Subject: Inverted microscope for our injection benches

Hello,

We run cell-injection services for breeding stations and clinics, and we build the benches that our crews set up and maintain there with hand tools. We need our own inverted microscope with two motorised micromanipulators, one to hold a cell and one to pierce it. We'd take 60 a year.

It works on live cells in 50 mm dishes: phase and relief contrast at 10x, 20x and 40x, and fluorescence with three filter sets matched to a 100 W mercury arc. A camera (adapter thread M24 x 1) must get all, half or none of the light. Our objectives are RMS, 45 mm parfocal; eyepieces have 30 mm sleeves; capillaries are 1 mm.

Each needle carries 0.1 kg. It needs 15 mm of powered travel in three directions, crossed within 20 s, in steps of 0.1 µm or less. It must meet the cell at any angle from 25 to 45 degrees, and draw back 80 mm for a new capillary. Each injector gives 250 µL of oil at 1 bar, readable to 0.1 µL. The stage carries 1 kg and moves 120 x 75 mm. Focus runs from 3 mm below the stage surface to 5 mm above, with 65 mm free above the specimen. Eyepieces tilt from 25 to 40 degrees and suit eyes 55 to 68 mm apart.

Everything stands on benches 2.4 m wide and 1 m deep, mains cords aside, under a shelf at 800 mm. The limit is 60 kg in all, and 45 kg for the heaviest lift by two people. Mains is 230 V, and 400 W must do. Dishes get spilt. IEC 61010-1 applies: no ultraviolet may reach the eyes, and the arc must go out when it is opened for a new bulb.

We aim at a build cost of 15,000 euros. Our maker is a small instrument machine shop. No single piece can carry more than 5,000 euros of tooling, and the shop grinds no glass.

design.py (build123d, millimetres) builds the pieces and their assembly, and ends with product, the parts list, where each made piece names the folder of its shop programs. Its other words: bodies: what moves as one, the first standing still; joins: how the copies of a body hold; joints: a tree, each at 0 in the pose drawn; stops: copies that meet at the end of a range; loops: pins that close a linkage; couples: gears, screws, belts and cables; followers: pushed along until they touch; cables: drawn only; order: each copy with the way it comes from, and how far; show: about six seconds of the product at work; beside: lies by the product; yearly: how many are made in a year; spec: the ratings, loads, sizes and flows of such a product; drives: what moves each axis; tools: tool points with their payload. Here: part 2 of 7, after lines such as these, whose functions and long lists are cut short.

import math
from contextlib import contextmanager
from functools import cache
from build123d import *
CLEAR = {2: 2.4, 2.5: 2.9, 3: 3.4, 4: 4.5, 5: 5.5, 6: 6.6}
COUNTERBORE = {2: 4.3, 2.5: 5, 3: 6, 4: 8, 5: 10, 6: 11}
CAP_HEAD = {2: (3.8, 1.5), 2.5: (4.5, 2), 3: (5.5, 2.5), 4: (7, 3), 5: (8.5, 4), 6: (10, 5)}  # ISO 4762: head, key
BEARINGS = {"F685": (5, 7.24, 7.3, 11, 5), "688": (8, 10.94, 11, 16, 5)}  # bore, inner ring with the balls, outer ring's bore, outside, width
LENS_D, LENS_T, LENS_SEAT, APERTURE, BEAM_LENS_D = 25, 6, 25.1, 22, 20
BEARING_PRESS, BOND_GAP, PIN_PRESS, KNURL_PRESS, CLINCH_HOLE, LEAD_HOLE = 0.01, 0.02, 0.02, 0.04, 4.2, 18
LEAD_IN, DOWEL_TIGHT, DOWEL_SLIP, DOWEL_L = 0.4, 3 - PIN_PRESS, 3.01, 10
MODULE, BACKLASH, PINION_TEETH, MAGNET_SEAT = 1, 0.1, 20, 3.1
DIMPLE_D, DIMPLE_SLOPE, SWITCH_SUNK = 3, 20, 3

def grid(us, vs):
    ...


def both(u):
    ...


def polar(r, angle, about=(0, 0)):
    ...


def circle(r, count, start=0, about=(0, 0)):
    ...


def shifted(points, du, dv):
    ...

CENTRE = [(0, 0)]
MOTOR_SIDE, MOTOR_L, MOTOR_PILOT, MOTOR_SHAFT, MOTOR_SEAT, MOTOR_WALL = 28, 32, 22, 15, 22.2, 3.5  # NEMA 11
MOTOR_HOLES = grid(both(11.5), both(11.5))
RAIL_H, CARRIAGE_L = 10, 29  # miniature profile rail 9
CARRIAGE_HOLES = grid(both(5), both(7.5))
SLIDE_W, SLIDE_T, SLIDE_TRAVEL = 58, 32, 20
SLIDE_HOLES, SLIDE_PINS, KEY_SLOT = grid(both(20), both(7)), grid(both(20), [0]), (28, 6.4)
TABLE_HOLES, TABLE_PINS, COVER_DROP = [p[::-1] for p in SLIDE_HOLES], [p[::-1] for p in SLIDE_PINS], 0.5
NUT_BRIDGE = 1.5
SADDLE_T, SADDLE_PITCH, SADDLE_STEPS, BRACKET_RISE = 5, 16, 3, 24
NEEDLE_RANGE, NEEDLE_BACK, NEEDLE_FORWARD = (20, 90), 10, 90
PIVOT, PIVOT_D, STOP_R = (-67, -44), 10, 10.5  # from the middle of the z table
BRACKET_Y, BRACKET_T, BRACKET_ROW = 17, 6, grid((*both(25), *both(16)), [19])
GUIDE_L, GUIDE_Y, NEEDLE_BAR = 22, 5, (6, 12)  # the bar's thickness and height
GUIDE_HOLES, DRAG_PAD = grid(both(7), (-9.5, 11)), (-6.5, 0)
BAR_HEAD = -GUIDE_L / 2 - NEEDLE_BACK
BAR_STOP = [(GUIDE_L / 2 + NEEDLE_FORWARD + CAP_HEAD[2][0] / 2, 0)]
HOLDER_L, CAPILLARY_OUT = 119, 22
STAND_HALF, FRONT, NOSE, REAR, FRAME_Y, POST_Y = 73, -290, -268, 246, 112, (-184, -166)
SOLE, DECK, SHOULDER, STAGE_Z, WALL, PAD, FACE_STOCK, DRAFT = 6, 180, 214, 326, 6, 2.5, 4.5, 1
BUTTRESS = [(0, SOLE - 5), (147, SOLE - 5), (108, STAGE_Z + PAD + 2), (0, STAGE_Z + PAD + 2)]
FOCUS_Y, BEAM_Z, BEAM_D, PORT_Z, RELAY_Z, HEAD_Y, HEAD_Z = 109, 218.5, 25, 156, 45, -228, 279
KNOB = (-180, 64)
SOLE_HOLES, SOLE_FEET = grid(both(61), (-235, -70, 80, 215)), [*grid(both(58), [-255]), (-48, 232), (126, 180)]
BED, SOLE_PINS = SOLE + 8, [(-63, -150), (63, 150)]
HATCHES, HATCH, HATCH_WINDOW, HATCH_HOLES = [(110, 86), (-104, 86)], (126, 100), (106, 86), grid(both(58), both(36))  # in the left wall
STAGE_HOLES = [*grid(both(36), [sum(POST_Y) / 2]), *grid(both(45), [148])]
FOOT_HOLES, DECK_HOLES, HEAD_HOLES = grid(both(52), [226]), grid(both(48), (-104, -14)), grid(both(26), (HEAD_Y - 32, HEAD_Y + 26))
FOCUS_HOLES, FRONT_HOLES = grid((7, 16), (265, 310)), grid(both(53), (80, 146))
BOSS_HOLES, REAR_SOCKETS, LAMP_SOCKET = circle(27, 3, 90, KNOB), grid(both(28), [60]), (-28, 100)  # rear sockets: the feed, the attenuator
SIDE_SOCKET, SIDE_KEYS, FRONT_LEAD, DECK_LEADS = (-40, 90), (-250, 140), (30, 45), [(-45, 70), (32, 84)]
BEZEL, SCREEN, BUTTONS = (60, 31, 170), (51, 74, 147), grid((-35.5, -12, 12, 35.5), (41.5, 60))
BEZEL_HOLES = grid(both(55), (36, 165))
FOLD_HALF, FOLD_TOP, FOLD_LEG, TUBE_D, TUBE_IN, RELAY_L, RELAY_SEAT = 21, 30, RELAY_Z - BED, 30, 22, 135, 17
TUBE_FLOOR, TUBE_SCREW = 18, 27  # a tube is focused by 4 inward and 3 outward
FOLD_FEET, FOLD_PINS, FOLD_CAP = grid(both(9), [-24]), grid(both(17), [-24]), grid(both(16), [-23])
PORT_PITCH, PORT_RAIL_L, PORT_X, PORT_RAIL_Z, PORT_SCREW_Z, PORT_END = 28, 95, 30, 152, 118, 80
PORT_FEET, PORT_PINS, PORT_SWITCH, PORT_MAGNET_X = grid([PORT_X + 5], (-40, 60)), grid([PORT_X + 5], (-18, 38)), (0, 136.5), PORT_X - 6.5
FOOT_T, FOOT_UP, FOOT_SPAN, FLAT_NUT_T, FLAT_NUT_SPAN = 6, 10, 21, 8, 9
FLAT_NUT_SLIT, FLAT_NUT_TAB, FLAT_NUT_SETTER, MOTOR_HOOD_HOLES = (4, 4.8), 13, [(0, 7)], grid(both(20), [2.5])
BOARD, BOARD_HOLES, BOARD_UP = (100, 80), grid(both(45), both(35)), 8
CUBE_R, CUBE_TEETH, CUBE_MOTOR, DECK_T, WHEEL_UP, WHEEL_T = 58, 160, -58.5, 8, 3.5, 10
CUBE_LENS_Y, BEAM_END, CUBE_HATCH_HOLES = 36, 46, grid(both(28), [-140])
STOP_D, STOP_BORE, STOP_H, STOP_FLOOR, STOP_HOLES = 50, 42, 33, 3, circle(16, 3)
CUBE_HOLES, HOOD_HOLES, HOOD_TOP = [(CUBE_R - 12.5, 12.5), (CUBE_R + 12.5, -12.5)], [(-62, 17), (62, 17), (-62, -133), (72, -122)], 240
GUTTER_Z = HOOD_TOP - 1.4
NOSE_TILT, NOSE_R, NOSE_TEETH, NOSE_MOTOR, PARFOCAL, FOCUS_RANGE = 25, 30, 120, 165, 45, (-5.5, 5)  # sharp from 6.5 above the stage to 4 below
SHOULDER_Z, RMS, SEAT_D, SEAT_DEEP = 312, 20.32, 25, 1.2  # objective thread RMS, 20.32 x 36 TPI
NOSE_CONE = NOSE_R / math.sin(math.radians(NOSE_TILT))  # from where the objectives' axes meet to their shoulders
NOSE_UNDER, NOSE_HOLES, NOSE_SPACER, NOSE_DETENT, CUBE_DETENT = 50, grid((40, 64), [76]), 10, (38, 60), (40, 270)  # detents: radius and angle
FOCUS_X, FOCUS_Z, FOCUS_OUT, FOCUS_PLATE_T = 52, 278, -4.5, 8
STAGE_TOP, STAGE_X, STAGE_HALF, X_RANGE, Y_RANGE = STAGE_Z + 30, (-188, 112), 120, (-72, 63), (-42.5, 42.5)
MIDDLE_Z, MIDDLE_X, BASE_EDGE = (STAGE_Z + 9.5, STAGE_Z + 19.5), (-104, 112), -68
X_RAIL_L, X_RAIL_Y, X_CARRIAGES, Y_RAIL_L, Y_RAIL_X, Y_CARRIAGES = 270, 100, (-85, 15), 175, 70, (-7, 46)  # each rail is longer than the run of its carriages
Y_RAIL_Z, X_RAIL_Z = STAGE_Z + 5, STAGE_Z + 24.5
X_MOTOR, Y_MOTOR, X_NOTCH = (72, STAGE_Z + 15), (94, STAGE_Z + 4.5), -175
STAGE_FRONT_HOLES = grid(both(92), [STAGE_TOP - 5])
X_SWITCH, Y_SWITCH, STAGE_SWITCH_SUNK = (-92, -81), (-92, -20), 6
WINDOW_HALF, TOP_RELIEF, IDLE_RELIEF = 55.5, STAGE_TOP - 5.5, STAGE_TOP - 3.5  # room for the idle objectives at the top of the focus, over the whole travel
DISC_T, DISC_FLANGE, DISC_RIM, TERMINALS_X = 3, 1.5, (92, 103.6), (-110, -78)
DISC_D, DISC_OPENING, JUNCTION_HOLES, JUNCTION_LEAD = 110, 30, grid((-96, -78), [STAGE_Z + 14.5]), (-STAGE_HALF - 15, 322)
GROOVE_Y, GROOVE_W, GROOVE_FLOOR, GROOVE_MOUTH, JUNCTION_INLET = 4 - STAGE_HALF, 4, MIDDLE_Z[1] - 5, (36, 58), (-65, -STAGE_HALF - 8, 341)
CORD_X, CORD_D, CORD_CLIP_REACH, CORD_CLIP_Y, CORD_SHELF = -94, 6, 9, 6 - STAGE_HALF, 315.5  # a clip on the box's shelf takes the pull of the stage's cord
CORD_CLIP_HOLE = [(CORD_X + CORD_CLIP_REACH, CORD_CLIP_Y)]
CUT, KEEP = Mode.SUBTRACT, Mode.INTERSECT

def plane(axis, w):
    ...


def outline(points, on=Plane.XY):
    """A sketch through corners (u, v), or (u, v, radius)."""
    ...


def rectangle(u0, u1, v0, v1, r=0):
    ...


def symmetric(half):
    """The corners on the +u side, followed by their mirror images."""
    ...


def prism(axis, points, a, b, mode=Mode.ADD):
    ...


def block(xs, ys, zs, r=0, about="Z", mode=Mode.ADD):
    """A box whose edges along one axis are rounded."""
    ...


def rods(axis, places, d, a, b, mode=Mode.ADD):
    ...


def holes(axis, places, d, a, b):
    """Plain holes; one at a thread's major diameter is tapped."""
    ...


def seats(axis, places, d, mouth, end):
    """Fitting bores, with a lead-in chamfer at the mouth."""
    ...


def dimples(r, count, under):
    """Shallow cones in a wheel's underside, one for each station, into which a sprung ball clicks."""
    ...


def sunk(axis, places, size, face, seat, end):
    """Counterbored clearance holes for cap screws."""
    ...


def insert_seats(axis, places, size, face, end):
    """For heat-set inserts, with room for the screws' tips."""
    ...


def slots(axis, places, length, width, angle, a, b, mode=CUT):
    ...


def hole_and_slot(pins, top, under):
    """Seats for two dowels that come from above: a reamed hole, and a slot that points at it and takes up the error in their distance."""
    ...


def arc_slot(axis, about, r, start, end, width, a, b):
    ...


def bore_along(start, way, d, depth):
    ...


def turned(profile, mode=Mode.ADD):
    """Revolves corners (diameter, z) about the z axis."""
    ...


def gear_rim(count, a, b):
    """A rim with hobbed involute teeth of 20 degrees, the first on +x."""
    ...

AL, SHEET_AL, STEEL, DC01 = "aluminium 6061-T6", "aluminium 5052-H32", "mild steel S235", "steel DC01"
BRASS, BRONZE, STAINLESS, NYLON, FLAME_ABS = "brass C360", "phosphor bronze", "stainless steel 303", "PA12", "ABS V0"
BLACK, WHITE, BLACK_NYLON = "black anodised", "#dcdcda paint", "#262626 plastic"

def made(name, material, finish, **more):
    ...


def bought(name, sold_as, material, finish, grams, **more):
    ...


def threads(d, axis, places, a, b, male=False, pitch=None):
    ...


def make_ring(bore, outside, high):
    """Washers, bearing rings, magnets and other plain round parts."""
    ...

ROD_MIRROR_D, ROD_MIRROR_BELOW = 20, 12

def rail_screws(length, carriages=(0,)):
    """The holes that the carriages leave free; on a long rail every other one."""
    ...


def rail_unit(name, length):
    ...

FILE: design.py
@made("Right needle bracket", AL, BLACK)
def make_right_needle_bracket():
    with BuildPart() as bracket:
        prism("Y", [(29, 23, 2), (-29, 23, 2), (-39, 5, 5), (-48, -25, 8), (-72, -31, 5), (-91, -43, 3), (-91, -68, 3), (-42, -68, 5), (-20, -40, 8), (29, -40, 2)], 0, BRACKET_T)
        slots("Y", shifted(SLIDE_PINS, 0, -BRACKET_RISE / 2), 2 * SLIDE_HOLES[1][1] + BRACKET_RISE + CLEAR[3], CLEAR[3], 90, 0, BRACKET_T)
        holes("Y", [PIVOT], PIVOT_D, 0, BRACKET_T)
        holes("Y", BRACKET_ROW, 3, 0, BRACKET_T)
        arc_slot("Y", PIVOT, STOP_R, NEEDLE_RANGE[0] - 90, NEEDLE_RANGE[1] - 90, 3.1, 0, BRACKET_T)
        for angle in range(NEEDLE_RANGE[0] - 90, NEEDLE_RANGE[1] - 89, 10):
            slots("Y", [polar(16.5, angle, PIVOT)], 5, 1.1, angle, 0, 0.2)
    return bracket.part


@made("Left needle bracket", AL, BLACK)
def make_left_needle_bracket():
    with BuildPart() as bracket:
        add(mirror(make_right_needle_bracket(), Plane.YZ, mode=Mode.PRIVATE))
    return bracket.part


@made("Needle guide", AL, BLACK)
def make_needle_guide():
    """Swivels in the bracket; the needle bar slides through it. The needle's line is the x axis."""
    thick, high = NEEDLE_BAR
    with BuildPart() as guide:
        block(both(GUIDE_L / 2), (GUIDE_Y, BRACKET_Y), (-13.5, 18), 2, "Y")
        rods("Y", CENTRE, PIVOT_D - 0.04, BRACKET_Y, BRACKET_Y + BRACKET_T - 0.2)
        block(both(GUIDE_L), (GUIDE_Y, GUIDE_Y + thick), both(high / 2), mode=CUT)
        holes("Y", GUIDE_HOLES, 2, GUIDE_Y, GUIDE_Y + 6)
        holes("Y", CENTRE, 4, BRACKET_Y + BRACKET_T, 13.3)
        seats("Y", [(0, -STOP_R)], DOWEL_TIGHT, BRACKET_Y, BRACKET_Y - 5.5)
        holes("Y", [DRAG_PAD], 7.2, GUIDE_Y + thick, GUIDE_Y + thick + 1.5)  # a felt pad drags on the bar with about 3 N
        holes("Z", [(0, GUIDE_Y + thick / 2)], 3, 18, high / 2)
    return guide.part


@made("Guide cap", SHEET_AL, BLACK)
def make_guide_cap():
    with BuildPart() as cap:
        block(both(GUIDE_L / 2), (GUIDE_Y - 2, GUIDE_Y), (-13.5, 18), 2, "Y")
        holes("Y", GUIDE_HOLES, CLEAR[2], 0, GUIDE_Y)
    return cap.part


@made("Needle bar", AL, BLACK)
def make_needle_bar():
    thick, high = NEEDLE_BAR
    front, back, tall = GUIDE_Y + 0.03, GUIDE_Y + thick - 0.03, both(high / 2 - 0.03)
    with BuildPart() as bar:
        block((BAR_HEAD, BAR_STOP[0][0] + 4), (front, back), tall)
        block((BAR_HEAD - 8, BAR_HEAD), (-6, back), tall)
        holes("X", CENTRE, 4.02, BAR_HEAD - 8, BAR_HEAD)
        holes("Y", [(BAR_HEAD - 4, 0)], 3, -6, 0)
        holes("Y", BAR_STOP, 2, front, back)
    return bar.part


@bought("Capillary holder", "capillary holder 4 x 119 with gasket and knurled cap for 1 mm capillaries, and a fitting for 2 mm tube", "stainless steel 304", "chrome", 11)
def make_capillary_holder():
    with BuildPart() as holder:
        turned([(1, 0), (4, 0), (5.6, 2), (5.6, 12), (4, 12), (4, HOLDER_L), (1, HOLDER_L)])
    return holder.part


@bought("Capillary", "pulled glass capillary 1 x 50", "glass", "clear", 0.1)
def make_capillary():
    with BuildPart() as capillary:
        turned([(0, -CAPILLARY_OUT), (0.2, -CAPILLARY_OUT), (1, 8 - CAPILLARY_OUT), (1, 50 - CAPILLARY_OUT), (0, 50 - CAPILLARY_OUT)])
    return capillary.part


# ---------------------------------------------------------------- stand
def drafted(points, left, right, mode=Mode.ADD):
    """A side profile, drawn from the parting at x = 0 to both sides."""
    for reach, way in ((left, -1), (right, 1)):
        if reach:
            extrude(outline(points, plane("X", 0)), reach, dir=(way, 0, 0), taper=DRAFT, mode=mode)


def stand_pads():
    """Machining stock, as (x0, x1, y0, y1) and the height that is left."""
    return [((-90, 120, FOCUS_Y - 8, REAR + 9), STAGE_Z), ((-70, 70, POST_Y[0] - 6, POST_Y[1] + 6), STAGE_Z), ((-90, 90, NOSE - 9, POST_Y[0] - 5), SHOULDER), ((-90, 90, -128, 12), DECK)]


@cache
def stand_outside():
    low, top, rough = SOLE - FACE_STOCK, STAGE_Z + FACE_STOCK, FOCUS_Y - PAD
    side = [(NOSE, low), (REAR, low), (REAR, top, 3), (FRAME_Y, top, 3), (FRAME_Y, DECK - 1, 6), (8, DECK - 1), (4, DECK + PAD), (-120, DECK + PAD), (-124, DECK - 1),
            (POST_Y[1], DECK - 1, 5), (POST_Y[1], SHOULDER - 1, 3), (POST_Y[0] - 8, SHOULDER - 1), (POST_Y[0] - 12, SHOULDER + PAD), (NOSE, SHOULDER + PAD, 3)]
    with BuildPart() as wing:
        drafted([(FRAME_Y, low), (REAR, low), (REAR, top, 3), (FRAME_Y, top, 3)], 0, 150)
        prism("Y", BUTTRESS, 0, 300, KEEP)
    with BuildPart() as body:
        drafted(side, STAND_HALF, STAND_HALF)
        add(wing.part)
        drafted([(POST_Y[0], SHOULDER - 12), (POST_Y[1], SHOULDER - 12), (POST_Y[1], top, 3), (POST_Y[0], top, 3)], 50, 50)
        drafted([(FRAME_Y + 5, 254), (FRAME_Y + 5, top - 5), (rough, top - 5, 2), (rough, 254, 2)], 0, 80)
    return body.part


def hatch_window(at, out=0):
    high, wide = HATCH_WINDOW
    return shifted_corners(rectangle(-wide / 2 - out, wide / 2 + out, -high / 2 - out, high / 2 + out, 5 + out), *at)


@cache
def stand_room():
    """The core: open at the bottom, inside a flange for the sole plate."""
    inner, floor = STAND_HALF - WALL, SOLE + 10
    with BuildPart() as room:
        prism("X", [(NOSE + 8, floor, 4), (REAR - 8, floor, 4), (REAR - 8, STAGE_Z - 10, 6), (FRAME_Y + 8, STAGE_Z - 10, 6), (FRAME_Y + 8, DECK - 9, 10),
                    (POST_Y[1] - 8, DECK - 9, 8), (POST_Y[1] - 8, SHOULDER - 9, 6), (NOSE + 8, SHOULDER - 9, 6)], -inner, inner)
        fillet(room.faces().filter_by(Axis.X).edges(), 3)
        prism("Y", [(60, floor), (138, floor, 4), (103, STAGE_Z - 10, 6), (60, STAGE_Z - 10)], FRAME_Y + 16, REAR - 16)
        block(both(56), (NOSE + 12, REAR - 20), (SOLE - FACE_STOCK - 1, floor + 1), 8)
        block((18, 72 - WALL), (-156, -114), (DECK - 10, DECK + PAD + 1), 6)  # the cube motor hangs through the deck
        for at in HATCHES:
            prism("X", hatch_window(at), -STAND_HALF - 1, 1 - inner)
    return room.part


@made("Stand", "aluminium A356", WHITE, threads=threads(24, "X", [(0, PORT_Z)], -STAND_HALF, WALL - STAND_HALF, pitch=1))
def make_stand():
    with BuildPart() as stand:
        add(stand_outside())
        add(stand_room(), mode=CUT)
        block(both(200), both(300), (-10, SOLE), mode=CUT)
        for (x0, x1, y0, y1), z in stand_pads():
            block((x0, x1), (y0, y1), (z, z + 6), mode=CUT)
        block((-20, 120), (FOCUS_Y - 10, FOCUS_Y), (250, STAGE_Z + 5), mode=CUT)
        holes("Z", SOLE_HOLES, 4, SOLE, SOLE + 10)
        seats("Z", SOLE_PINS, DOWEL_TIGHT, SOLE, SOLE + 10)
        holes("Z", [polar(*CUBE_DETENT, CUBE_AXIS)], 8, DECK, DECK - 10)
        holes("Z", STAGE_HOLES[:2], 5, STAGE_Z, STAGE_Z - 14)
        holes("Z", STAGE_HOLES[2:], 5, STAGE_Z, STAGE_Z - 11)
        holes("Z", FOOT_HOLES, 6, STAGE_Z, STAGE_Z - 11)
        holes("Z", DECK_HOLES, 4, DECK, DECK - 10)
        holes("Z", HEAD_HOLES, 5, SHOULDER, SHOULDER - 10)
        holes("Z", CENTRE, BEAM_D, DECK, DECK - 10)
        holes("Z", [(0, HEAD_Y)], BEAM_D, SHOULDER, SHOULDER - 10)
        holes("Z", DECK_LEADS, LEAD_HOLE, DECK, DECK - 10)
        holes("Y", FOCUS_HOLES, 4, FOCUS_Y, FRAME_Y + 9)
        holes("Y", [(0, BEAM_Z)], BEAM_D, FOCUS_Y, REAR + 1)
        holes("Y", FRONT_HOLES, 4, NOSE - 1, NOSE + 9)
        holes("Y", [FRONT_LEAD], LEAD_HOLE, NOSE - 1, NOSE + 9)
        holes("Y", REAR_SOCKETS[:1], 20, REAR + 1, REAR - 9)  # M20 x 1
        holes("Y", [REAR_SOCKETS[1], LAMP_SOCKET], 16, REAR + 1, REAR - 9)  # M16 x 1
        holes("X", [(y + v, z + u) for y, z in HATCHES for u, v in HATCH_HOLES], 3, -STAND_HALF, -60)
        holes("X", [(0, PORT_Z)], 24, -STAND_HALF, -60)  # M24 x 1 for the camera port
        holes("X", [SIDE_SOCKET], 16, -STAND_HALF, -60)  # M16 x 1
        holes("X", [KNOB], 7, -STAND_HALF, -60)  # M7 x 0.75 for the encoder
        holes("X", [KNOB], 22, STAND_HALF, 60)
        holes("X", BOSS_HOLES, 4, STAND_HALF, 60)
        for side in both(1):
            holes("X", [SIDE_KEYS], 9, side * STAND_HALF, side * 60)
    return stand.part


def under_folds(places):
    return [*places, *[(x, HEAD_Y - y) for x, y in places]]


@made("Sole plate", AL, BLACK)
def make_sole_plate():
    """Its milled bed carries the folds and the port on dowels. They are set on a collimator, and the bed is then dowelled to the casting."""
    under = SOLE - 3
    with BuildPart() as plate:
        prism("Z", [(-70, NOSE + 2, 4), (70, NOSE + 2, 4), (70, FRAME_Y + 4, 9), (142, FRAME_Y + 4, 4), (142, REAR - 3, 4), (-70, REAR - 3, 4)], under, SOLE)
        block(both(52), (-250, 100), (SOLE, BED), 6)
        holes("Z", SOLE_HOLES + under_folds(FOLD_FEET) + PORT_FEET, CLEAR[4], under, BED)
        seats("Z", under_folds(FOLD_PINS) + PORT_PINS, DOWEL_TIGHT, BED, under)
        hole_and_slot(SOLE_PINS, SOLE, under)
        slots("Z", grid(range(-36, 37, 18), [190]), 44, 7, 90, under, SOLE)
    return plate.part


@made("Board hatch", SHEET_AL, WHITE)
def make_board_hatch():
    """Carries a driver board, which is plugged up outside the stand and then put in through its window."""
    with BuildPart() as hatch:
        block(both(HATCH[0] / 2), both(HATCH[1] / 2), (-3, 0), 5)
        holes("Z", HATCH_HOLES, CLEAR[3], -3, 0)
        holes("Z", BOARD_HOLES, 3, -3, 0)
    return hatch.part


@made("Front cover", NYLON, WHITE)
def make_front_cover():
    half, low, high = BEZEL
    with BuildPart() as cover:
        prism("X", [(FRONT, 3), (NOSE + 2, 3), (NOSE + 2, SHOULDER), (FRONT + 14, SHOULDER), (FRONT + 14, 204, 3), (FRONT, 188, 4)], -STAND_HALF, STAND_HALF)
        prism("Z", [(-STAND_HALF, FRONT, 5), (STAND_HALF, FRONT, 5), (STAND_HALF, 0), (-STAND_HALF, 0)], 0, SHOULDER, KEEP)
        prism("X", [(FRONT + 8, 20), (NOSE + 3, 20), (NOSE + 3, 186), (FRONT + 8, 182)], 4 - STAND_HALF, STAND_HALF - 4, CUT)
        rods("Y", FRONT_HOLES, 11, FRONT + 6, NOSE + 2)
        rods("Y", BEZEL_HOLES, 9, FRONT + 6, FRONT + 15)
        block(both(half + 0.3), (FRONT, FRONT + 4), (low - 0.3, high + 0.3), 3.3, "Y", CUT)
        block(both(46), (FRONT, NOSE), (low + 2, 70), 3, "Y", CUT)
        block(both(46), (FRONT, NOSE), (65, 156), 3, "Y", CUT)
        block(both(55.5), (FRONT, FRONT + 8.5), (86, 154), 2, "Y", CUT)
        prism("Y", symmetric([(44, 0), (41, 16, 4)]), FRONT, NOSE + 3, CUT)
        prism("Z", [(0, NOSE), (90, NOSE + 90 * math.tan(math.radians(DRAFT))), (90, 0), (-90, 0), (-90, NOSE + 90 * math.tan(math.radians(DRAFT)))], 0, SHOULDER, CUT)
        sunk("Y", FRONT_HOLES, 4, FRONT, FRONT + 14, NOSE + 3)
        insert_seats("Y", BEZEL_HOLES, 3, FRONT + 4, FRONT + 15)
    return cover.part


@made("Bezel", AL, BLACK)
def make_bezel():
    half, low, high = BEZEL
    with BuildPart() as bezel:
        block(both(half), (FRONT - 0.5, FRONT + 4), (low, high), 3, "Y")
        block(both(SCREEN[0]), (FRONT - 1, FRONT + 4), SCREEN[1:], 1.6, "Y", CUT)
        holes("Y", BUTTONS, 10, FRONT - 1, FRONT + 4)  # M10 x 0.75
        sunk("Y", BEZEL_HOLES, 3, FRONT - 1, FRONT + 2, FRONT + 4)
    return bezel.part


@bought("Display", "4.7 inch TFT display module 5 V 1 W, with controller", "glass", "#3a3c3e plastic", 70)
def make_display():
    half, low, high = SCREEN
    with BuildPart() as display:
        block(both(half - 0.2), (FRONT + 0.5, FRONT + 4), (low + 0.2, high - 0.2), 1.6, "Y")
        block(both(55), (FRONT + 4, FRONT + 8), (87, 153))
        block(both(40), (FRONT + 8, FRONT + 13), (90, 145))
    return display.part


@bought("Button", "metal push button 10 mm, 24 V 1 A, thread M10 x 0.75", "stainless steel 304", "chrome", 5, threads=threads(10, "Z", CENTRE, 0, -7, True, 0.75))
def make_button():
    with BuildPart() as button:
        turned([(0, -14), (7, -14), (7, -7), (10, -7), (10, 0), (12, 0), (12, 0.6), (10.5, 1.5), (6.4, 1.5), (6.4, 0.3), (5.4, 0.3), (5.4, 1), (0, 1)])
    return button.part


@bought("Side keys", "self-adhesive membrane keypad, 4 keys, 30 x 64, with its tail at the back", "PET", "#55585c plastic", 4)
def make_side_keys():
    with BuildPart() as keys:
        block(both(15), both(32), (0, 1), 4)
        rods("Z", grid([0], (-22.5, -7.5, 7.5, 22.5)), 10, 1, 2)
    return keys.part


ENCODER = "rotary encoder 11 mm, no detents, 20 pulses, shaft 20"


@bought("Encoder", ENCODER, "zinc steel", "zinc steel", 4.5, threads=threads(7, "Z", CENTRE, 0.5, 7, True, 0.75))
def make_encoder():
    with BuildPart() as encoder:
        block(both(6), both(6.6), (-6.5, 0))
        rods("Z", CENTRE, 7, 0, 7)
        holes("Z", CENTRE, 6.06, 7, -4)
    return encoder.part


@bought("Encoder shaft", ENCODER, "aluminium", "aluminium", 1.4)
def make_encoder_shaft():
    with BuildPart() as shaft:
        rods("Z", CENTRE, 6, -3.95, 20)
        block((1.5, 4), both(4), (10, 20), mode=CUT)
    return shaft.part


@made("Focus knob", AL, BLACK)
def make_focus_knob():
    """Coarse grip and fine tip; it only turns an encoder."""
    with BuildPart() as knob:
        turned([(6.02, 0), (48, 0), (49, 0.5), (49, 17), (44, 20.5), (9, 20.5), (9, 25), (8, 25.5), (0, 25.5), (0, 14), (6.02, 14)])
        holes("Z", circle(26.5, 18, 10), 6.4, 0, 21)
        holes("X", [(0, 7)], 4, 0, 25)
    return knob.part


@made("Knob boss", AL, WHITE)
def make_knob_boss():
    with BuildPart() as boss:
        turned([(22, 0), (106, 0), (106, 5), (98, 11), (84, 13), (76, 21), (7, 21), (7, 15), (22, 15)])
        sunk("Z", shifted(BOSS_HOLES, -KNOB[0], -KNOB[1]), 4, 21, 6, 0)
    return boss.part


def socket_body(d, long):
    turned([(0, -long), (d - 3, -long), (d - 3, -8), (d, -8), (d, 0), (d + 4, 0), (d + 4, 2), (d + 6, 2), (d + 6, 16), (d + 1, 20), (10, 24), (0, 24)])


# A plug fits only its own socket: each motor lead has a key of its own, and the bus, the lamp and the stand's feed differ in size or poles.
# Motor leads: poles 1 to 4 the two phases, 5 ground, 6 the switches' 5 V, 7 and 8 the switches. Bus: 1 shield, 2 5 V, 3 ground, 4 and 5 RS-485.
SLIDE_KEYS = "ABCDEF"
M16_PLUGS = {**{f"Slide plug {key}": f"8 poles, key {key}" for key in SLIDE_KEYS}, "Attenuator plug": "8 poles, key G", "Side plug": "8 poles, key H", "Lamp plug": "3 poles"}
for name, poles in M16_PLUGS.items():
    bought(name, f"circular connector M16 x 1, {poles}, 5 A, socket with its keyed plug", "zinc", "black plastic", 28, threads=threads(16, "Z", CENTRE, 0, -8, True, 1))


@cache
def make_side_plug():
    with BuildPart() as plug:
        socket_body(16, 12)
    return plug.part


@bought("Bus plug", "circular connector M12 x 1, 5 poles, A-coded, 4 A, socket with its plug", "zinc", "black plastic", 18, threads=threads(12, "Z", CENTRE, 0, -8, True, 1))
def make_bus_plug():
    with BuildPart() as plug:
        socket_body(12, 12)
    return plug.part


@bought("Rear plug", "circular connector M20 x 1, 26 poles, 5 A, socket with its keyed plug", "zinc", "black plastic", 42, threads=threads(20, "Z", CENTRE, 0, -8, True, 1))
def make_rear_plug():
    with BuildPart() as plug:
        socket_body(20, 14)
    return plug.part


@made("Port neck", AL, "aluminium", threads=threads(24, "Z", CENTRE, -7, -2, True, 1))
def make_port_neck():
    with BuildPart() as neck:
        turned([(20, -7), (23, -7), (24, -6.5), (24, -2), (22.4, -2), (22.4, 0), (45, 0), (45, 8), (29.96, 8), (29.96, 21.5), (29, 22), (20, 22)])
    return neck.part


PORT_FOLD = -140


@made("Port elbow", AL, WHITE, threads=threads(24, "Z", [(PORT_FOLD, 0)], 187, 177, pitch=1))
def make_port_elbow():
    """Turns the left port's beam upward; the image lies 8 above its face, where a camera's relay adapter takes it."""
    face = -STAND_HALF - 8
    with BuildPart() as elbow:
        prism("Y", [(face, 126, 2), (face, 179, 2), (-98, 179, 8.5), (-106, 187, 2), (-176, 187, 2), (-176, 171, 3), (-135, 126, 3)], -31, 31)
        holes("X", [(0, PORT_Z)], TUBE_D, face, face - 15)
        holes("X", [(0, PORT_Z)], 18, face, PORT_FOLD)
        holes("Z", [(PORT_FOLD, 0)], ROD_MIRROR_D + 0.1, 187, PORT_Z - ROD_MIRROR_BELOW)
        holes("Z", [(PORT_FOLD, 0)], 24, 187, 175)  # M24 x 1
        holes("Z", [(face - 7, 0)], 4, 126, PORT_Z)
    return elbow.part


@made("Port cap", AL, BLACK, threads=threads(24, "Z", CENTRE, -7, -2, True, 1))
def make_port_cap():
    """Shuts the camera port while no camera is on it."""
    with BuildPart() as cap:
        turned([(0, -7), (23, -7), (24, -6.5), (24, -2), (22.4, -2), (22.4, 0), (55, 0), (55, 19), (58, 19), (58, 21), (57, 22), (0, 22)])
    return cap.part


# ---------------------------------------------------------------- light path in the base
@made("Fold block", AL, BLACK)
def make_fold_block():
    """The beam comes down the z axis and leaves along -y; the mirror lies on the slanted face."""
    with BuildPart() as fold:
        prism("X", [(-FOLD_TOP, FOLD_TOP), (-FOLD_TOP, -FOLD_LEG), (-18, -FOLD_LEG), (-18, -18, 6), (24, 24), (24, FOLD_TOP)], -FOLD_HALF, FOLD_HALF)
        holes("Z", CENTRE, TUBE_D, FOLD_TOP, TUBE_FLOOR)
        holes("Y", CENTRE, TUBE_D, -FOLD_TOP, -TUBE_FLOOR)
        holes("Z", CENTRE, APERTURE, FOLD_TOP, -12)
        holes("Y", CENTRE, APERTURE, -FOLD_TOP, 12)
        holes("Z", FOLD_FEET, 4, -FOLD_LEG, 11 - FOLD_LEG)
        seats("Z", FOLD_PINS, DOWEL_SLIP, -FOLD_LEG, 7 - FOLD_LEG)
        holes("Z", FOLD_CAP, 4, FOLD_TOP, FOLD_TOP - 11)
        holes("X", [(0, TUBE_SCREW), (-TUBE_SCREW, 0)], 3, FOLD_HALF, 0)
    return fold.part


@bought("Mirror", "first-surface mirror 36 x 40 x 4", "glass", "chrome", 14)
def make_mirror():
    with BuildPart() as glass:
        block(both(18), both(20), (-4, 0))
    return glass.part


@made("Relay tube", AL, BLACK)
def make_relay_tube():
    """Slides in its seat to be focused, and is held by a set screw."""
    fit = TUBE_D - 0.04
    with BuildPart() as tube:
        turned([(LENS_SEAT, 0), (fit - 1, 0), (fit, 0.5), (fit, RELAY_L - 0.5), (fit - 1, RELAY_L), (APERTURE, RELAY_L), (APERTURE, RELAY_SEAT), (LENS_SEAT, RELAY_SEAT)])
    return tube.part


rail_unit("Port", PORT_RAIL_L)
rail_unit("Stage x", X_RAIL_L)
rail_unit("Stage y", Y_RAIL_L)
PORT_STOPS = grid(both(PORT_PITCH + CARRIAGE_L / 2 + CAP_HEAD[3][0] / 2), [PORT_RAIL_Z + 7.5])

@made("Port wall", AL, BLACK)
def make_port_wall():
    back = PORT_X + 10
    with BuildPart() as wall:
        prism("X", [(-52, BED), (72, BED), (PORT_END, 85), (PORT_END, 165, 3), (-52, 165, 3)], PORT_X, back)
        block((PORT_X, back), (-32, 52), (25, 100), 10, "X", CUT)
        holes("X", shifted(rail_screws(PORT_RAIL_L), 0, PORT_RAIL_Z) + PORT_STOPS, 3, PORT_X, back)
        holes("Y", grid([PORT_X + 5], (PORT_SCREW_Z - FOOT_SPAN, PORT_SCREW_Z + FOOT_SPAN)), 3, PORT_END, PORT_END - 9)
        holes("X", [PORT_SWITCH], 2, PORT_X, back)
        holes("Z", PORT_FEET, 4, BED, BED + 12)
        seats("Z", PORT_PINS, DOWEL_SLIP, BED, 25)
    return wall.part


PORT_SCREW_X, PORT_LUG = PORT_X + 5 - FOOT_UP, 42


@made("Prism carrier", AL, BLACK)
def make_prism_carrier():
    """Three places: all light to the eyes, half and half, all to the camera."""
    shelf, back = PORT_Z - 12.5, PORT_X - RAIL_H
    with BuildPart() as carrier:
        block((-14, back), both(PORT_LUG), (shelf - 5, shelf))
        prism("X", [(-PORT_LUG, 165), (-PORT_LUG, shelf - 12), (PORT_LUG - 10, shelf - 12, 6.5), (PORT_LUG - 10, PORT_SCREW_Z - 13), (PORT_LUG, PORT_SCREW_Z - 13), (PORT_LUG, 165)], 14, back)
        block((back, PORT_X - 0.5), (PORT_LUG - 10, PORT_LUG), (PORT_SCREW_Z - 13, PORT_SCREW_Z + 13))
        holes("Z", grid([0], (-PORT_PITCH, 0, PORT_PITCH)), 20, shelf, shelf - 5)
        sunk("X", shifted(CARRIAGE_HOLES, 0, PORT_RAIL_Z), 3, -14, back - 2.5, back)
        rods("X", [PORT_SWITCH], 8, back, PORT_MAGNET_X)
        holes("X", [PORT_SWITCH], MAGNET_SEAT, PORT_MAGNET_X, PORT_MAGNET_X - 2)
        holes("Y", [(PORT_SCREW_X, PORT_SCREW_Z)], 6, PORT_LUG, PORT_LUG - 10)
        holes("Y", grid([PORT_SCREW_X], (PORT_SCREW_Z - FLAT_NUT_SPAN, PORT_SCREW_Z + FLAT_NUT_SPAN)), 3, PORT_LUG, PORT_LUG - 10)
    return carrier.part


PORT_PRISMS = {"Plain prism": "plain glass cube 25 mm", "Half prism": "beam splitter cube 25 mm, 50 : 50", "Full prism": "mirrored prism cube 25 mm"}
for name, sold_as in PORT_PRISMS.items():
    bought(name, sold_as, "glass", "clear", 39)


@cache
def make_port_prism():
    with BuildPart() as cube:
        block(both(12.5), both(12.5), (0, 25))
    return cube.part


@made("Motor foot", AL, BLACK)
def make_motor_foot():
    """Lies on a plate's edge at z = FOOT_T, with the motor's flange at z = 0."""
    with BuildPart() as foot:
        prism("Z", symmetric([(15, -14.5, 2), (FOOT_SPAN + 4.5, 2, 3), (FOOT_SPAN + 4.5, 14.5, 2)]), 0, FOOT_T)
        holes("Z", CENTRE, MOTOR_SEAT, 0, 2.5)
        holes("Z", CENTRE, 8, 0, FOOT_T)
        sunk("Z", MOTOR_HOLES, 2.5, FOOT_T, 3.5, 0)
        holes("Z", grid(both(FOOT_SPAN), [FOOT_UP]), CLEAR[3], 0, FOOT_T)
        holes("Z", MOTOR_HOOD_HOLES, 3, 0, FOOT_T)
    return foot.part


def flat_nut_blank():
    with BuildPart() as nut:
        prism("Z", symmetric([(13, -4.2, 2), (13, 4.2, 1), (4.5, FLAT_NUT_TAB, 1)]), 0, FLAT_NUT_T)
        holes("Z", CENTRE, 5, 0, FLAT_NUT_T)
        sunk("Z", grid(both(FLAT_NUT_SPAN), [0]), 3, FLAT_NUT_T, FLAT_NUT_SLIT[0] - 0.2, 0)
        sunk("Z", FLAT_NUT_SETTER, 2, FLAT_NUT_T, FLAT_NUT_T - 2, FLAT_NUT_SLIT[0])
        holes("Z", FLAT_NUT_SETTER, 2, FLAT_NUT_SLIT[0], 0)
    return nut.part


@made("Flat nut", BRONZE, "bronze", threads=threads(5, "Z", CENTRE, 0, FLAT_NUT_T))
def make_flat_nut():
    """A screw draws its slit together until the thread has no backlash. The fixing screws bear below the slit."""
    with BuildPart() as nut:
        add(flat_nut_blank())
        block(both(14), (-5, FLAT_NUT_TAB - NUT_BRIDGE), FLAT_NUT_SLIT, mode=CUT)
    return nut.part


@made("Driver board", "FR4", "green")
def make_driver_board():
    """Three microstepping drivers, a lamp output and their processor."""
    with BuildPart() as board:
        block(both(BOARD[0] / 2), both(BOARD[1] / 2), (0, 1.6))
        holes("Z", BOARD_HOLES, 3.2, 0, 1.6)
    return board.part


@bought("Board post", "hexagon standoff M3 x 8, male and female", "brass", "brass", 1.3, threads=threads(3, "Z", CENTRE, 0, -3, True) + threads(3, "Z", CENTRE, BOARD_UP, 2))
def make_board_post():
    with BuildPart() as post:
        prism("Z", circle(3.17, 6), 0, BOARD_UP)
        rods("Z", CENTRE, 3, -3, 0)
        holes("Z", CENTRE, 3, BOARD_UP, 2)
    return post.part


# ---------------------------------------------------------------- turrets and focus
def wheel_hub(under, top):
    """The seat of two 688 bearings. Their outer rings are bonded in with retaining compound while a weight preloads them."""
    seats("Z", CENTRE, BEARINGS["688"][3] + BOND_GAP, under, top)


def switch_seat(place, top):
    """Sinks a Hall switch under a wheel, so that the wheel's magnet passes 5.5 above it, pole first, with 17 mT."""
    slots("Z", [place], 20, 8, 0, top - SWITCH_SUNK, top)
    holes("Z", [place], 2, top - SWITCH_SUNK, top - DECK_T)


def motor_seat(place, under, top):
    """A pocket that takes a stepper from below."""
    holes("Z", [place], MOTOR_SEAT, under, top)
    holes("Z", shifted(MOTOR_HOLES, *place), CLEAR[2.5], under, top)
    prism("Z", shifted_corners(rectangle(-15.5, 15.5, -15.5, 15.5, 3.5), *place), under, top - MOTOR_WALL, CUT)


def shifted_corners(points, du, dv):
    return [(u + du, v + dv, *rest) for u, v, *rest in points]


def centre_distance(teeth):
    return MODULE * (teeth + PINION_TEETH) / 2


@made("Pinion", BRASS, "brass")
def make_pinion():
    with BuildPart() as pinion:
        rods("Z", CENTRE, 14, 0, 5)
        rods("Z", CENTRE, 16, 5, 12)
        gear_rim(PINION_TEETH, 5, 12)
        holes("Z", CENTRE, 5.01, 0, 12)
        holes("X", [(0, 2.5)], 3, 0, 8)
    return pinion.part


def hub_sleeve(spacer):
    top = WHEEL_UP + 9.9 + spacer
    with BuildPart() as sleeve:
        turned([(5.2, 0), (10.5, 0), (10.5, WHEEL_UP), (8, WHEEL_UP), (8, top - 0.3), (7.4, top), (5.2, top)])
    return sleeve.part


@made("Hub sleeve", STAINLESS, "steel")
def make_hub_sleeve():
    return hub_sleeve(0)


@made("Long hub sleeve", STAINLESS, "steel")
def make_long_hub_sleeve():
    return hub_sleeve(NOSE_SPACER)


@made("Hub spacer", STAINLESS, "steel")
def make_hub_spacer():
    """Keeps the nosepiece's bearings apart."""
    return make_ring(8.1, 10.5, NOSE_SPACER)


CUBE_AXIS = (0, -CUBE_R)
CUBE_PINION = polar(centre_distance(CUBE_TEETH), CUBE_MOTOR, CUBE_AXIS)
CUBE_MAGNET = polar(75.5, 180)
CUBE_SWITCH, = shifted([CUBE_MAGNET], *CUBE_AXIS)


def hatch_plan(out):
    """The opening through which the cubes are changed."""
    return shifted_corners(rectangle(-21 - out, 21 + out, -21 - out, 21 + out, 3 + out), 0, -2 * CUBE_R)


def turret_plan(inset):
    return symmetric([(95 - inset, -160 + inset, 50 - inset), (95 - inset, 38 - inset, 50 - inset)])


@made("Turret deck", AL, BLACK)
def make_turret_deck():
    top = DECK + DECK_T
    with BuildPart() as deck:
        prism("Z", turret_plan(0), DECK, top)
        motor_seat(CUBE_PINION, DECK, top)
        sunk("Z", DECK_HOLES, 4, top, top - 4.5, DECK)
        holes("Z", CENTRE, LENS_SEAT, top, top - LENS_T)
        holes("Z", CENTRE, APERTURE, top, DECK)
        holes("Z", [CUBE_AXIS], 5, top, DECK)
        holes("Z", HOOD_HOLES, 3, top, DECK)
        holes("Z", [polar(*CUBE_DETENT, CUBE_AXIS)], 5, top, DECK)
        switch_seat(CUBE_SWITCH, top)
    return deck.part


@made("Cube disc", AL, BLACK)
def make_cube_disc():
    with BuildPart() as disc:
        rods("Z", CENTRE, MODULE * (CUBE_TEETH - 4), 0, WHEEL_T)
        wheel_hub(0, WHEEL_T)
        holes("Z", circle(CUBE_R, 8), APERTURE, 0, WHEEL_T)
        for x, y in CUBE_HOLES:
            holes("Z", circle(math.hypot(x, y), 8, math.degrees(math.atan2(y, x))), 3, 0, WHEEL_T)
        holes("Z", [CUBE_MAGNET], MAGNET_SEAT, 0, WHEEL_T)
        holes("Z", STOP_HOLES, 3, 0, WHEEL_T)
        dimples(CUBE_DETENT[0], 8, 0)
        gear_rim(CUBE_TEETH, 0, WHEEL_T)
    return disc.part


@made("Beam stop", AL, BLACK)
def make_beam_stop():
    """Stands on the disc's hub, across the arc's beam at every angle of the turret. It takes the 1 W that passes an empty station
    76 before its focus, and leads the heat into the disc; the grooves trap the light"""
    with BuildPart() as stop:
        turned([(20, 0), (STOP_D, 0), (STOP_D, STOP_H), (STOP_BORE, STOP_H), (STOP_BORE, STOP_FLOOR), (20, STOP_FLOOR)])
        for z in range(6, STOP_H - 6, 4):
            turned(rectangle(STOP_D - 3, STOP_D + 1, z, z + 2), CUT)
        holes("Z", STOP_HOLES, CLEAR[3], 0, STOP_FLOOR)
    return stop.part


@bought("Filter cube", "fluorescence filter cube 34 x 32 x 34: exciter, dichroic mirror and barrier filter", "aluminium", BLACK, 55)
def make_filter_cube():
    with BuildPart() as cube:
        block((CUBE_R - 17, CUBE_R + 17), both(16), (0, 34), 2)
        holes("Z", [(CUBE_R, 0)], APERTURE, 0, 34)
        holes("X", [(0, 17)], APERTURE - 2, CUBE_R, CUBE_R + 17)
        with Locations(Pos(CUBE_R, 0, 17) * Rot(0, 45, 0)):
            Box(36, 28, 1)
        sunk("Z", CUBE_HOLES, 3, 34, 30.5, 0)
    return cube.part


@made("Turret hood", NYLON, "#3a3834 plastic")
def make_turret_hood():
    """Its top is a gutter that keeps spills off the optics. The beam tube ends inside its snout, so the arc's light is shut in."""
    low = DECK + DECK_T
    with BuildPart() as hood:
        prism("Z", turret_plan(0), low, HOOD_TOP)
        prism("Z", turret_plan(2.5), low, HOOD_TOP - 3.6, CUT)
        prism("Z", turret_plan(2.5), GUTTER_Z, HOOD_TOP, CUT)
        rods("Z", CENTRE, 30, HOOD_TOP - 2, HOOD_TOP)
        prism("Z", hatch_plan(3), HOOD_TOP - 2, HOOD_TOP)
        prism("Z", hatch_plan(0), low, HOOD_TOP, CUT)
        rods("Z", CUBE_HATCH_HOLES, 9, HOOD_TOP - 9, HOOD_TOP)
        insert_seats("Z", CUBE_HATCH_HOLES, 3, HOOD_TOP, HOOD_TOP - 7)
        rods("Z", HOOD_HOLES, 10, low, HOOD_TOP - 2)
        sunk("Z", HOOD_HOLES, 3, HOOD_TOP, low + 4, low)
        holes("Z", CENTRE, LENS_D + 0.4, low, HOOD_TOP)
        rods("Y", [(0, BEAM_Z)], BEAM_D + 6, CUBE_LENS_Y - 3, BEAM_END + 14)
        holes("Y", [(0, BEAM_Z)], BEAM_D + 0.4, CUBE_LENS_Y, BEAM_END + 14)
        holes("Y", [(0, BEAM_Z)], APERTURE + 1, 20, CUBE_LENS_Y)
        holes("Y", [(-30, low + 3)], 8, 20, 40)
    return hood.part


@bought("Well plug", "silicone plug for a hole of 6, head 9 x 1", "silicone rubber", "black rubber", 0.25)
def make_well_plug():
    """Keeps spills out of a screw well in the turret hood. Its head stays below the gutter's rim."""
    body = COUNTERBORE[3] + 0.3
    with BuildPart() as plug:
        turned([(0, -5), (body, -5), (body, 0), (9, 0), (9, 1), (0, 1)])
    return plug.part


@made("Cube hatch", NYLON, "#3a3834 plastic")
def make_cube_hatch():
    """Comes off only with a key."""
    with BuildPart() as hatch:
        prism("Z", hatch_plan(-0.35), HOOD_TOP - 3.4, HOOD_TOP)
        prism("Z", hatch_plan(5), HOOD_TOP, HOOD_TOP + 2)
        slots("Z", [(0, CUBE_HATCH_HOLES[0][1])], 68, 12, 0, HOOD_TOP, HOOD_TOP + 2, Mode.ADD)
        holes("Z", CUBE_HATCH_HOLES, CLEAR[3], HOOD_TOP, HOOD_TOP + 2)
    return hatch.part


@bought("Window", "dust window 25 x 2, coated", "glass", "clear", 2.5)
def make_window():
    return make_ring(0, LENS_D, 2)


NOSEPIECE = Pos(0, 0, SHOULDER_Z - NOSE_CONE) * Rot(NOSE_TILT, 0, 0)
NOSE_PLATE = (NOSE_UNDER - WHEEL_UP - DECK_T, NOSE_UNDER - WHEEL_UP)
NOSE_PINION, NOSE_SWITCH = polar(centre_distance(NOSE_TEETH), NOSE_MOTOR), (0, 55)


def objective_place(k):
    return Rot(0, 0, 60 * k) * Rot(-NOSE_TILT, 0, 0) * Pos(0, 0, NOSE_CONE)


@made("Nosepiece", BRASS, "chrome")
def make_nosepiece():
    """Each objective has a flat seat, cut in one setting with its thread."""
    tilt, outside = math.radians(NOSE_TILT), MODULE * (NOSE_TEETH - 4)

    def cone(d):
        return d, (NOSE_CONE + SEAT_DEEP - d / 2 * math.sin(tilt)) / math.cos(tilt)

    with BuildPart() as nosepiece:
        turned([(0, NOSE_UNDER), (outside, NOSE_UNDER), (outside, NOSE_UNDER + 7), (92, NOSE_UNDER + 7), cone(92), cone(30), (0, cone(30)[1])])
        wheel_hub(NOSE_UNDER, cone(30)[1])
        for k in range(6):
            seat = objective_place(k)
            bore_along(seat.position, seat.z_axis.direction, SEAT_D, 4)
            bore_along(seat.position, -seat.z_axis.direction, RMS, 22)
        holes("Z", [NOSE_SWITCH], MAGNET_SEAT, NOSE_UNDER, NOSE_UNDER + 7)
        dimples(NOSE_DETENT[0], 6, NOSE_UNDER)
        gear_rim(NOSE_TEETH, NOSE_UNDER, NOSE_UNDER + 7)
    return nosepiece.part


WORKING_DISTANCE = {10: 8.8, 20: 7, 40: 3.4}
CONTRASTS = {"Objective": "phase contrast, with a phase plate for the common light ring", "Relief objective": "modulation contrast, with a three-zone modulator"}
OBJECTIVES = ("Objective 10x", "Relief objective 20x", "Objective 40x", "Relief objective 10x", "Relief objective 40x", "Objective 20x")
for power in WORKING_DISTANCE:
    for kind, contrast in CONTRASTS.items():
        bought(f"{kind} {power}x", f"plan objective {power}x for {contrast} in its pupil, long working distance, RMS thread", "brass", "chrome", 85, threads=threads(RMS, "Z", CENTRE, 0, -4.5, True, 0.706))


@cache
def make_objective(power):
    tip = PARFOCAL - WORKING_DISTANCE[power]
    with BuildPart() as objective:
        turned([(14, -4.5), (RMS, -4.5), (RMS, 0), (24, 0), (24, 4), (25, 4), (25, 10), (24, 10), (24, 20), (23.4, 20), (23.4, 22), (24, 22), (24, tip - 10), (13, tip), (7, tip), (7, tip - 0.6), (0, tip - 0.6), (0, -1), (14, -1)])
    return objective.part


@made("Nose plate", AL, BLACK)
def make_nose_plate():
    under, top = NOSE_PLATE
    with BuildPart() as plate:
        prism("Z", [(-14, -14, 8), (30, -14, 10), (76, 50, 10), (76, 84, 3), (-20, 84, 10), (-34, 38, 10), (-86, 38, 5), (-86, -2, 5), (-30, -2, 8)], under, top)
        motor_seat(NOSE_PINION, under, top)
        holes("Z", CENTRE, 5, under, top)
        holes("Z", [(0, 20)], BEAM_D, under, top)
        sunk("Z", NOSE_HOLES, 4, top, top - 4.5, under)
        holes("Z", [polar(*NOSE_DETENT)], 5, under, top)
        switch_seat(NOSE_SWITCH, top)
    return plate.part


@made("Pinion guard", NYLON, BLACK_NYLON)
def make_pinion_guard():
    """Covers the nosepiece's pinion and its mesh; two of the motor's screws hold it."""
    (x, y), low, roof = NOSE_PINION, NOSE_PLATE[1], NOSE_UNDER + 9
    with BuildPart() as guard:
        block((x - 16.5, x + 9), (y - 16.5, y + 16.5), (low, roof), 3)
        block((x, x + 14), (y, y + 16.5), (low, roof))
        block((x - 16.5, x + 18), (y - 16.5, y + 16.5), (roof, roof + 2), 3)
        holes("Z", [NOSE_PINION], MODULE * PINION_TEETH + 4, low, roof)
        holes("Z", CENTRE, MODULE * NOSE_TEETH + 5, low, roof)
        holes("Z", shifted(MOTOR_HOLES[3:], x, y), 6, low, low + 3)  # clears the head of a motor screw
        sunk("Z", shifted(MOTOR_HOLES[:2], x, y), 2.5, roof + 2, low + 4, low)
    return guard.part


FOCUS_FACE = FOCUS_Y - FOCUS_PLATE_T - SLIDE_T


@made("Focus arm", AL, BLACK)
def make_focus_arm():
    table = FOCUS_Z - FOCUS_OUT

    def slope(y):
        return y, NOSEPIECE.position.Z + (NOSE_PLATE[0] + y * math.sin(math.radians(NOSE_TILT))) / math.cos(math.radians(NOSE_TILT))

    with BuildPart() as arm:
        prism("X", [(FOCUS_FACE, table - 16), slope(FOCUS_FACE), slope(FOCUS_FACE - 25), (FOCUS_FACE - 25, table - 16)], FOCUS_X - 26, FOCUS_X + 26)
        sunk("Y", shifted(SLIDE_HOLES, FOCUS_X, table), 3, FOCUS_FACE - 25, FOCUS_FACE - 6, FOCUS_FACE)
        for p in NOSE_HOLES:
            bore_along((NOSEPIECE * Pos(*p, NOSE_PLATE[0])).position, -NOSEPIECE.z_axis.direction, 4, 12)
    return arm.part


@made("Focus plate", AL, BLACK)
def make_focus_plate():
    """Carries the focus slide, and clamps the beam tube."""
    front = FOCUS_Y - FOCUS_PLATE_T
    with BuildPart() as plate:
        prism("Y", [(-22, 199, 5), (20, 199, 5), (20, 242, 4), (FOCUS_X + 29, 242, 3), (FOCUS_X + 29, 318, 3), (0, 318, 3), (0, 252, 10), (-22, 240, 5)], front, FOCUS_Y)
        holes("Y", [(0, BEAM_Z)], BEAM_D, front, FOCUS_Y)
        sunk("Y", FOCUS_HOLES, 4, front, front + 4.5, FOCUS_Y)
        holes("Y", shifted(TABLE_HOLES, FOCUS_X, FOCUS_Z), 3, front, FOCUS_Y)
        seats("Y", shifted(TABLE_PINS, FOCUS_X, FOCUS_Z), DOWEL_SLIP, front, FOCUS_Y)
        holes("X", [(front + FOCUS_PLATE_T / 2, BEAM_Z)], 4, -22, 0)
    return plate.part


# ---------------------------------------------------------------- stage
def rail_run(carriages, limits, sign):
    """The shoulders in a rail's groove, which stop the carriages, and its middle. The rail runs on between the shoulders."""
    first, last = sorted(sign * v for v in limits)
    ends = (carriages[0] - CARRIAGE_L / 2 + first, carriages[1] + CARRIAGE_L / 2 + last)
    return ends, sum(ends) / 2


Y_GROOVE, Y_RAIL_MID = rail_run(Y_CARRIAGES, Y_RANGE, 1)
X_GROOVE, X_RAIL_MID = rail_run(X_CARRIAGES, X_RANGE, -1)
Y_RAIL_HOLES = [(x, Y_RAIL_MID + u) for x in both(Y_RAIL_X) for u, _ in rail_screws(Y_RAIL_L, [y - Y_RAIL_MID for y in Y_CARRIAGES])]
X_RAIL_HOLES = [(X_RAIL_MID + u, y) for y in both(X_RAIL_Y) for u, _ in rail_screws(X_RAIL_L, [x - X_RAIL_MID for x in X_CARRIAGES])]
Y_BLOCKS, X_BLOCKS = grid(both(Y_RAIL_X), Y_CARRIAGES), grid(X_CARRIAGES, both(X_RAIL_Y))
Y_BLOCK_HOLES = [(x + v, y + u) for x, y in Y_BLOCKS for u, v in CARRIAGE_HOLES]
X_BLOCK_HOLES = [(x + u, y + v) for x, y in X_BLOCKS for u, v in CARRIAGE_HOLES]
# Both limit switches ride on the middle plate; a magnet meets each just before either end of its travel.
X_MAGNETS = [(X_SWITCH[0] - end, X_SWITCH[1]) for end in X_RANGE]
Y_MAGNETS = [(Y_SWITCH[0], Y_SWITCH[1] + end) for end in Y_RANGE]


def pair(middle, span, z):
    return grid((middle - span, middle + span), [z])


@made("Stage base", AL, BLACK)
def make_stage_base():
    top, (x, z) = MIDDLE_Z[0] - 0.5, Y_MOTOR
    with BuildPart() as base:
        prism("Z", [(-103, 162, 4), (-103, BASE_EDGE, 4), (-66, BASE_EDGE, 6), (-66, POST_Y[0], 6), (66, POST_Y[0], 6), (66, BASE_EDGE, 6), (110, BASE_EDGE, 2), (110, 162, 4)], STAGE_Z, top)
        block(both(WINDOW_HALF), (-100, 24), (STAGE_Z, top), 20, mode=CUT)
        holes("Z", Y_MAGNETS, MAGNET_SEAT, top, top - 2)
        for rail in both(Y_RAIL_X):
            block((rail - 13, rail + 13), Y_GROOVE, (Y_RAIL_Z, top), 3.2, mode=CUT)
            block((rail - 5, rail + 5), (BASE_EDGE - 10, Y_RAIL_MID + Y_RAIL_L / 2 + 2), (Y_RAIL_Z, top), 3.2, mode=CUT)
        block((x - 3.5, x + 3.5), (BASE_EDGE - 5, 30), (z - 3.2, top), 3.2, mode=CUT)
        holes("Z", Y_RAIL_HOLES, 3, Y_RAIL_Z, STAGE_Z)
        holes("Z", [(u, v) for u, v in X_BLOCK_HOLES if u > 0 or v > 0], 6.2, STAGE_Z, top)  # for the driver
        sunk("Z", STAGE_HOLES, 5, top, top - 5.5, STAGE_Z)
        holes("Y", pair(x, FLAT_NUT_SPAN, z), 3, BASE_EDGE, BASE_EDGE + 9)
    return base.part


@made("Stage middle", AL, BLACK)
def make_stage_middle():
    (under, top), (y, z) = MIDDLE_Z, X_MOTOR
    with BuildPart() as middle:
        block(MIDDLE_X, both(STAGE_HALF), MIDDLE_Z, 2)
        block((60, Y_MOTOR[0] + FOOT_SPAN + 5), (-STAGE_HALF, -STAGE_HALF + 14), MIDDLE_Z, 2)
        block(both(WINDOW_HALF), (-84, 58), MIDDLE_Z, 12, mode=CUT)
        for u, v in Y_BLOCKS:
            block((u - 12, u + 12), (v - 17, v + 17), (under, Y_RAIL_Z + RAIL_H), 3.2, mode=CUT)
        for u, v in X_BLOCKS:
            block((u - 17, u + 17), (v - 12, v + 12), (X_RAIL_Z - RAIL_H, top), 3.2, mode=CUT)
        for rail in both(Y_RAIL_X):
            block((rail - 5.5, rail + 5.5), both(130), (under, Y_RAIL_Z + 7), mode=CUT)
        for rail in both(X_RAIL_Y):
            block(both(130), (rail - 5.5, rail + 5.5), (X_RAIL_Z - 7, top), mode=CUT)
        block((MIDDLE_X[0] - 5, 42), (y - 3.5, y + 3.5), (z - 3.2, top), 3.2, mode=CUT)
        for (u, v), face, way in ((X_SWITCH, top, -1), (Y_SWITCH, under, 1)):
            block((MIDDLE_X[0] - 5, u + 8), (v - 4, v + 4), (face, face + way * STAGE_SWITCH_SUNK), 3.2, mode=CUT)
            holes("Z", [(u, v)], 2, under, top)
        (lip, end), front = GROOVE_MOUTH, -STAGE_HALF - 5
        prism("Z", symmetric([(lip, GROOVE_Y - GROOVE_W / 2, 1.5), (lip, front), (end, front), (end, GROOVE_Y + GROOVE_W / 2, 3.2)]), GROOVE_FLOOR, top, CUT)
        sunk("Z", Y_BLOCK_HOLES, 3, top, top - 2, under)
        sunk("Z", X_BLOCK_HOLES, 3, under, under + 2.5, top)  # the carriages take 2.5 of thread
        holes("X", pair(y, FLAT_NUT_SPAN, z), 3, MIDDLE_X[0], MIDDLE_X[0] + 9)
        holes("Y", JUNCTION_HOLES, 3, -STAGE_HALF, 6.2 - STAGE_HALF)
        holes("Y", pair(Y_MOTOR[0], FOOT_SPAN, Y_MOTOR[1] + FOOT_UP), 3, -STAGE_HALF, 9 - STAGE_HALF)
    return middle.part


@made("Stage top", AL, BLACK)
def make_stage_top():
    under, (y, z), (left, right) = MIDDLE_Z[1] + 0.5, X_MOTOR, STAGE_X
    with BuildPart() as plate:
        prism("Z", [(left, -STAGE_HALF, 4), (right, -STAGE_HALF, 4), (right, STAGE_HALF, 4), (left, STAGE_HALF, 4), (left, y + 33, 1), (X_NOTCH, y + 33, 3.5), (X_NOTCH, y - 33, 3.5), (left, y - 33, 1)], under, STAGE_TOP)
        holes("Z", CENTRE, DISC_D + 0.1, STAGE_TOP, STAGE_TOP - DISC_FLANGE)
        holes("Z", CENTRE, DISC_D - 6, STAGE_TOP, under)
        for rail in both(X_RAIL_Y):
            block(X_GROOVE, (rail - 13, rail + 13), (under, X_RAIL_Z), 3.2, mode=CUT)
            block([X_RAIL_MID + u for u in both(X_RAIL_L / 2 + 2)], (rail - 5, rail + 5), (under, X_RAIL_Z), 3.2, mode=CUT)
        block((-112, right + 10), (-75, 56), (under, TOP_RELIEF), 8, mode=CUT)
        block((-112, right + 10), (-75, 30), (under, IDLE_RELIEF), 8, mode=CUT)
        holes("Z", X_MAGNETS, MAGNET_SEAT, under, under + 2)
        holes("Z", X_RAIL_HOLES, 3, X_RAIL_Z, STAGE_TOP)
        holes("X", pair(y, FOOT_SPAN, z + FOOT_UP), 3, X_NOTCH, X_NOTCH + 9)
        holes("Y", STAGE_FRONT_HOLES, 3, -STAGE_HALF, 5.5 - STAGE_HALF)
    return plate.part


@made("Stage disc", AL, BLACK)
def make_stage_disc():
    """Thinned from below inside its rim, so that the 40x in focus stays clear of it for 25 mm to each side. Beyond that the controller lowers the focus first."""
    with BuildPart() as disc:
        rods("Z", CENTRE, DISC_D, -DISC_FLANGE, 0)
        rods("Z", CENTRE, DISC_RIM[1], -DISC_T, 0)
        holes("Z", CENTRE, DISC_RIM[0], -DISC_T, -DISC_FLANGE)
        holes("Z", CENTRE, DISC_OPENING, -DISC_T, 0)
    return disc.part


@bought("Dish", "low-wall injection dish 50 x 9", "PS", "clear", 3, prop=True)
def make_dish():
    with BuildPart() as dish:
        turned([(0, 0), (50, 0), (50, 9), (48, 9), (48, 0.8), (0, 0.8)])
    return dish.part


def motor_hood(half, low, top):
    """A hood over a screw motor, in the motor foot's frame. It has screws of its own, and clears those that hold the foot."""
    block(half, (low, top), (-MOTOR_L - 3, 0), 2)
    block((half[0] + 2, half[1] - 2), (low + 2, top + 1), (-MOTOR_L - 1, -3), mode=CUT)
    block(both(14.6), (-14.6, top + 1), (-4, 0), mode=CUT)
    block((half[0] + 2, half[1] - 2), (FOOT_UP - 3.4, top + 1), (-4, 0), mode=CUT)
    holes("Z", MOTOR_HOOD_HOLES, CLEAR[3], -3, 0)
    holes("Z", MOTOR_HOOD_HOLES, 6.4, -MOTOR_L - 3, -3)


@made("Stage motor hood", NYLON, BLACK_NYLON)
def make_stage_motor_hood():
    with BuildPart() as hood:
        motor_hood(both(26.5), -24, 14.5)
        holes("Z", [(-19, -16)], 7, -3, 0)  # for the x motor's lead
        block((24, 27), (GROOVE_FLOOR - Y_MOTOR[1] - 0.5, 15), (-13, -4), mode=CUT)  # for the y motor's lead
        for y in (-5.5, 4):
            block(both(27), (y - 0.75, y + 0.75), (-MOTOR_L - 3, -MOTOR_L - 2.4), mode=CUT)
    return hood.part


@bought("Terminal block", "spring terminal block, 12 poles at a pitch of 2.5, 2 A", "PA6", "grey plastic", 10)
def make_terminal_block():
    """Four poles for each motor, one for each limit switch, and the switches' 5 V and ground."""
    y, z = JUNCTION_LEAD
    with BuildPart() as terminals:
        block(TERMINALS_X, (-STAGE_HALF - 28, y + 5), (z - 6, z + 6))
    return terminals.part


@made("Junction box", NYLON, BLACK_NYLON)
def make_junction_box():
    """Where the stage's leads meet."""
    with BuildPart() as box:
        block((-119, -69), (-STAGE_HALF - 30, -STAGE_HALF), (311, MIDDLE_Z[1] - 0.5), 4, "X")
        block((-117, -71), (-STAGE_HALF - 28, -STAGE_HALF), (313, 334), mode=CUT)
        sunk("Y", JUNCTION_HOLES, 3, -STAGE_HALF - 30, -STAGE_HALF - 4, -STAGE_HALF)
        holes("X", [JUNCTION_LEAD], 7, -120, -116)
        bore_along(JUNCTION_INLET, Vector(-6, 0, -5), 7, 16)
        block((-117, -71), (-STAGE_HALF - 8, CORD_CLIP_Y + 6), (311, CORD_SHELF), 2)
        insert_seats("Z", CORD_CLIP_HOLE, 3, CORD_SHELF, 311)
        block((-120, -60), (-STAGE_HALF - 30, -STAGE_HALF - 29.4), (324.5, 326), mode=CUT)
    return box.part
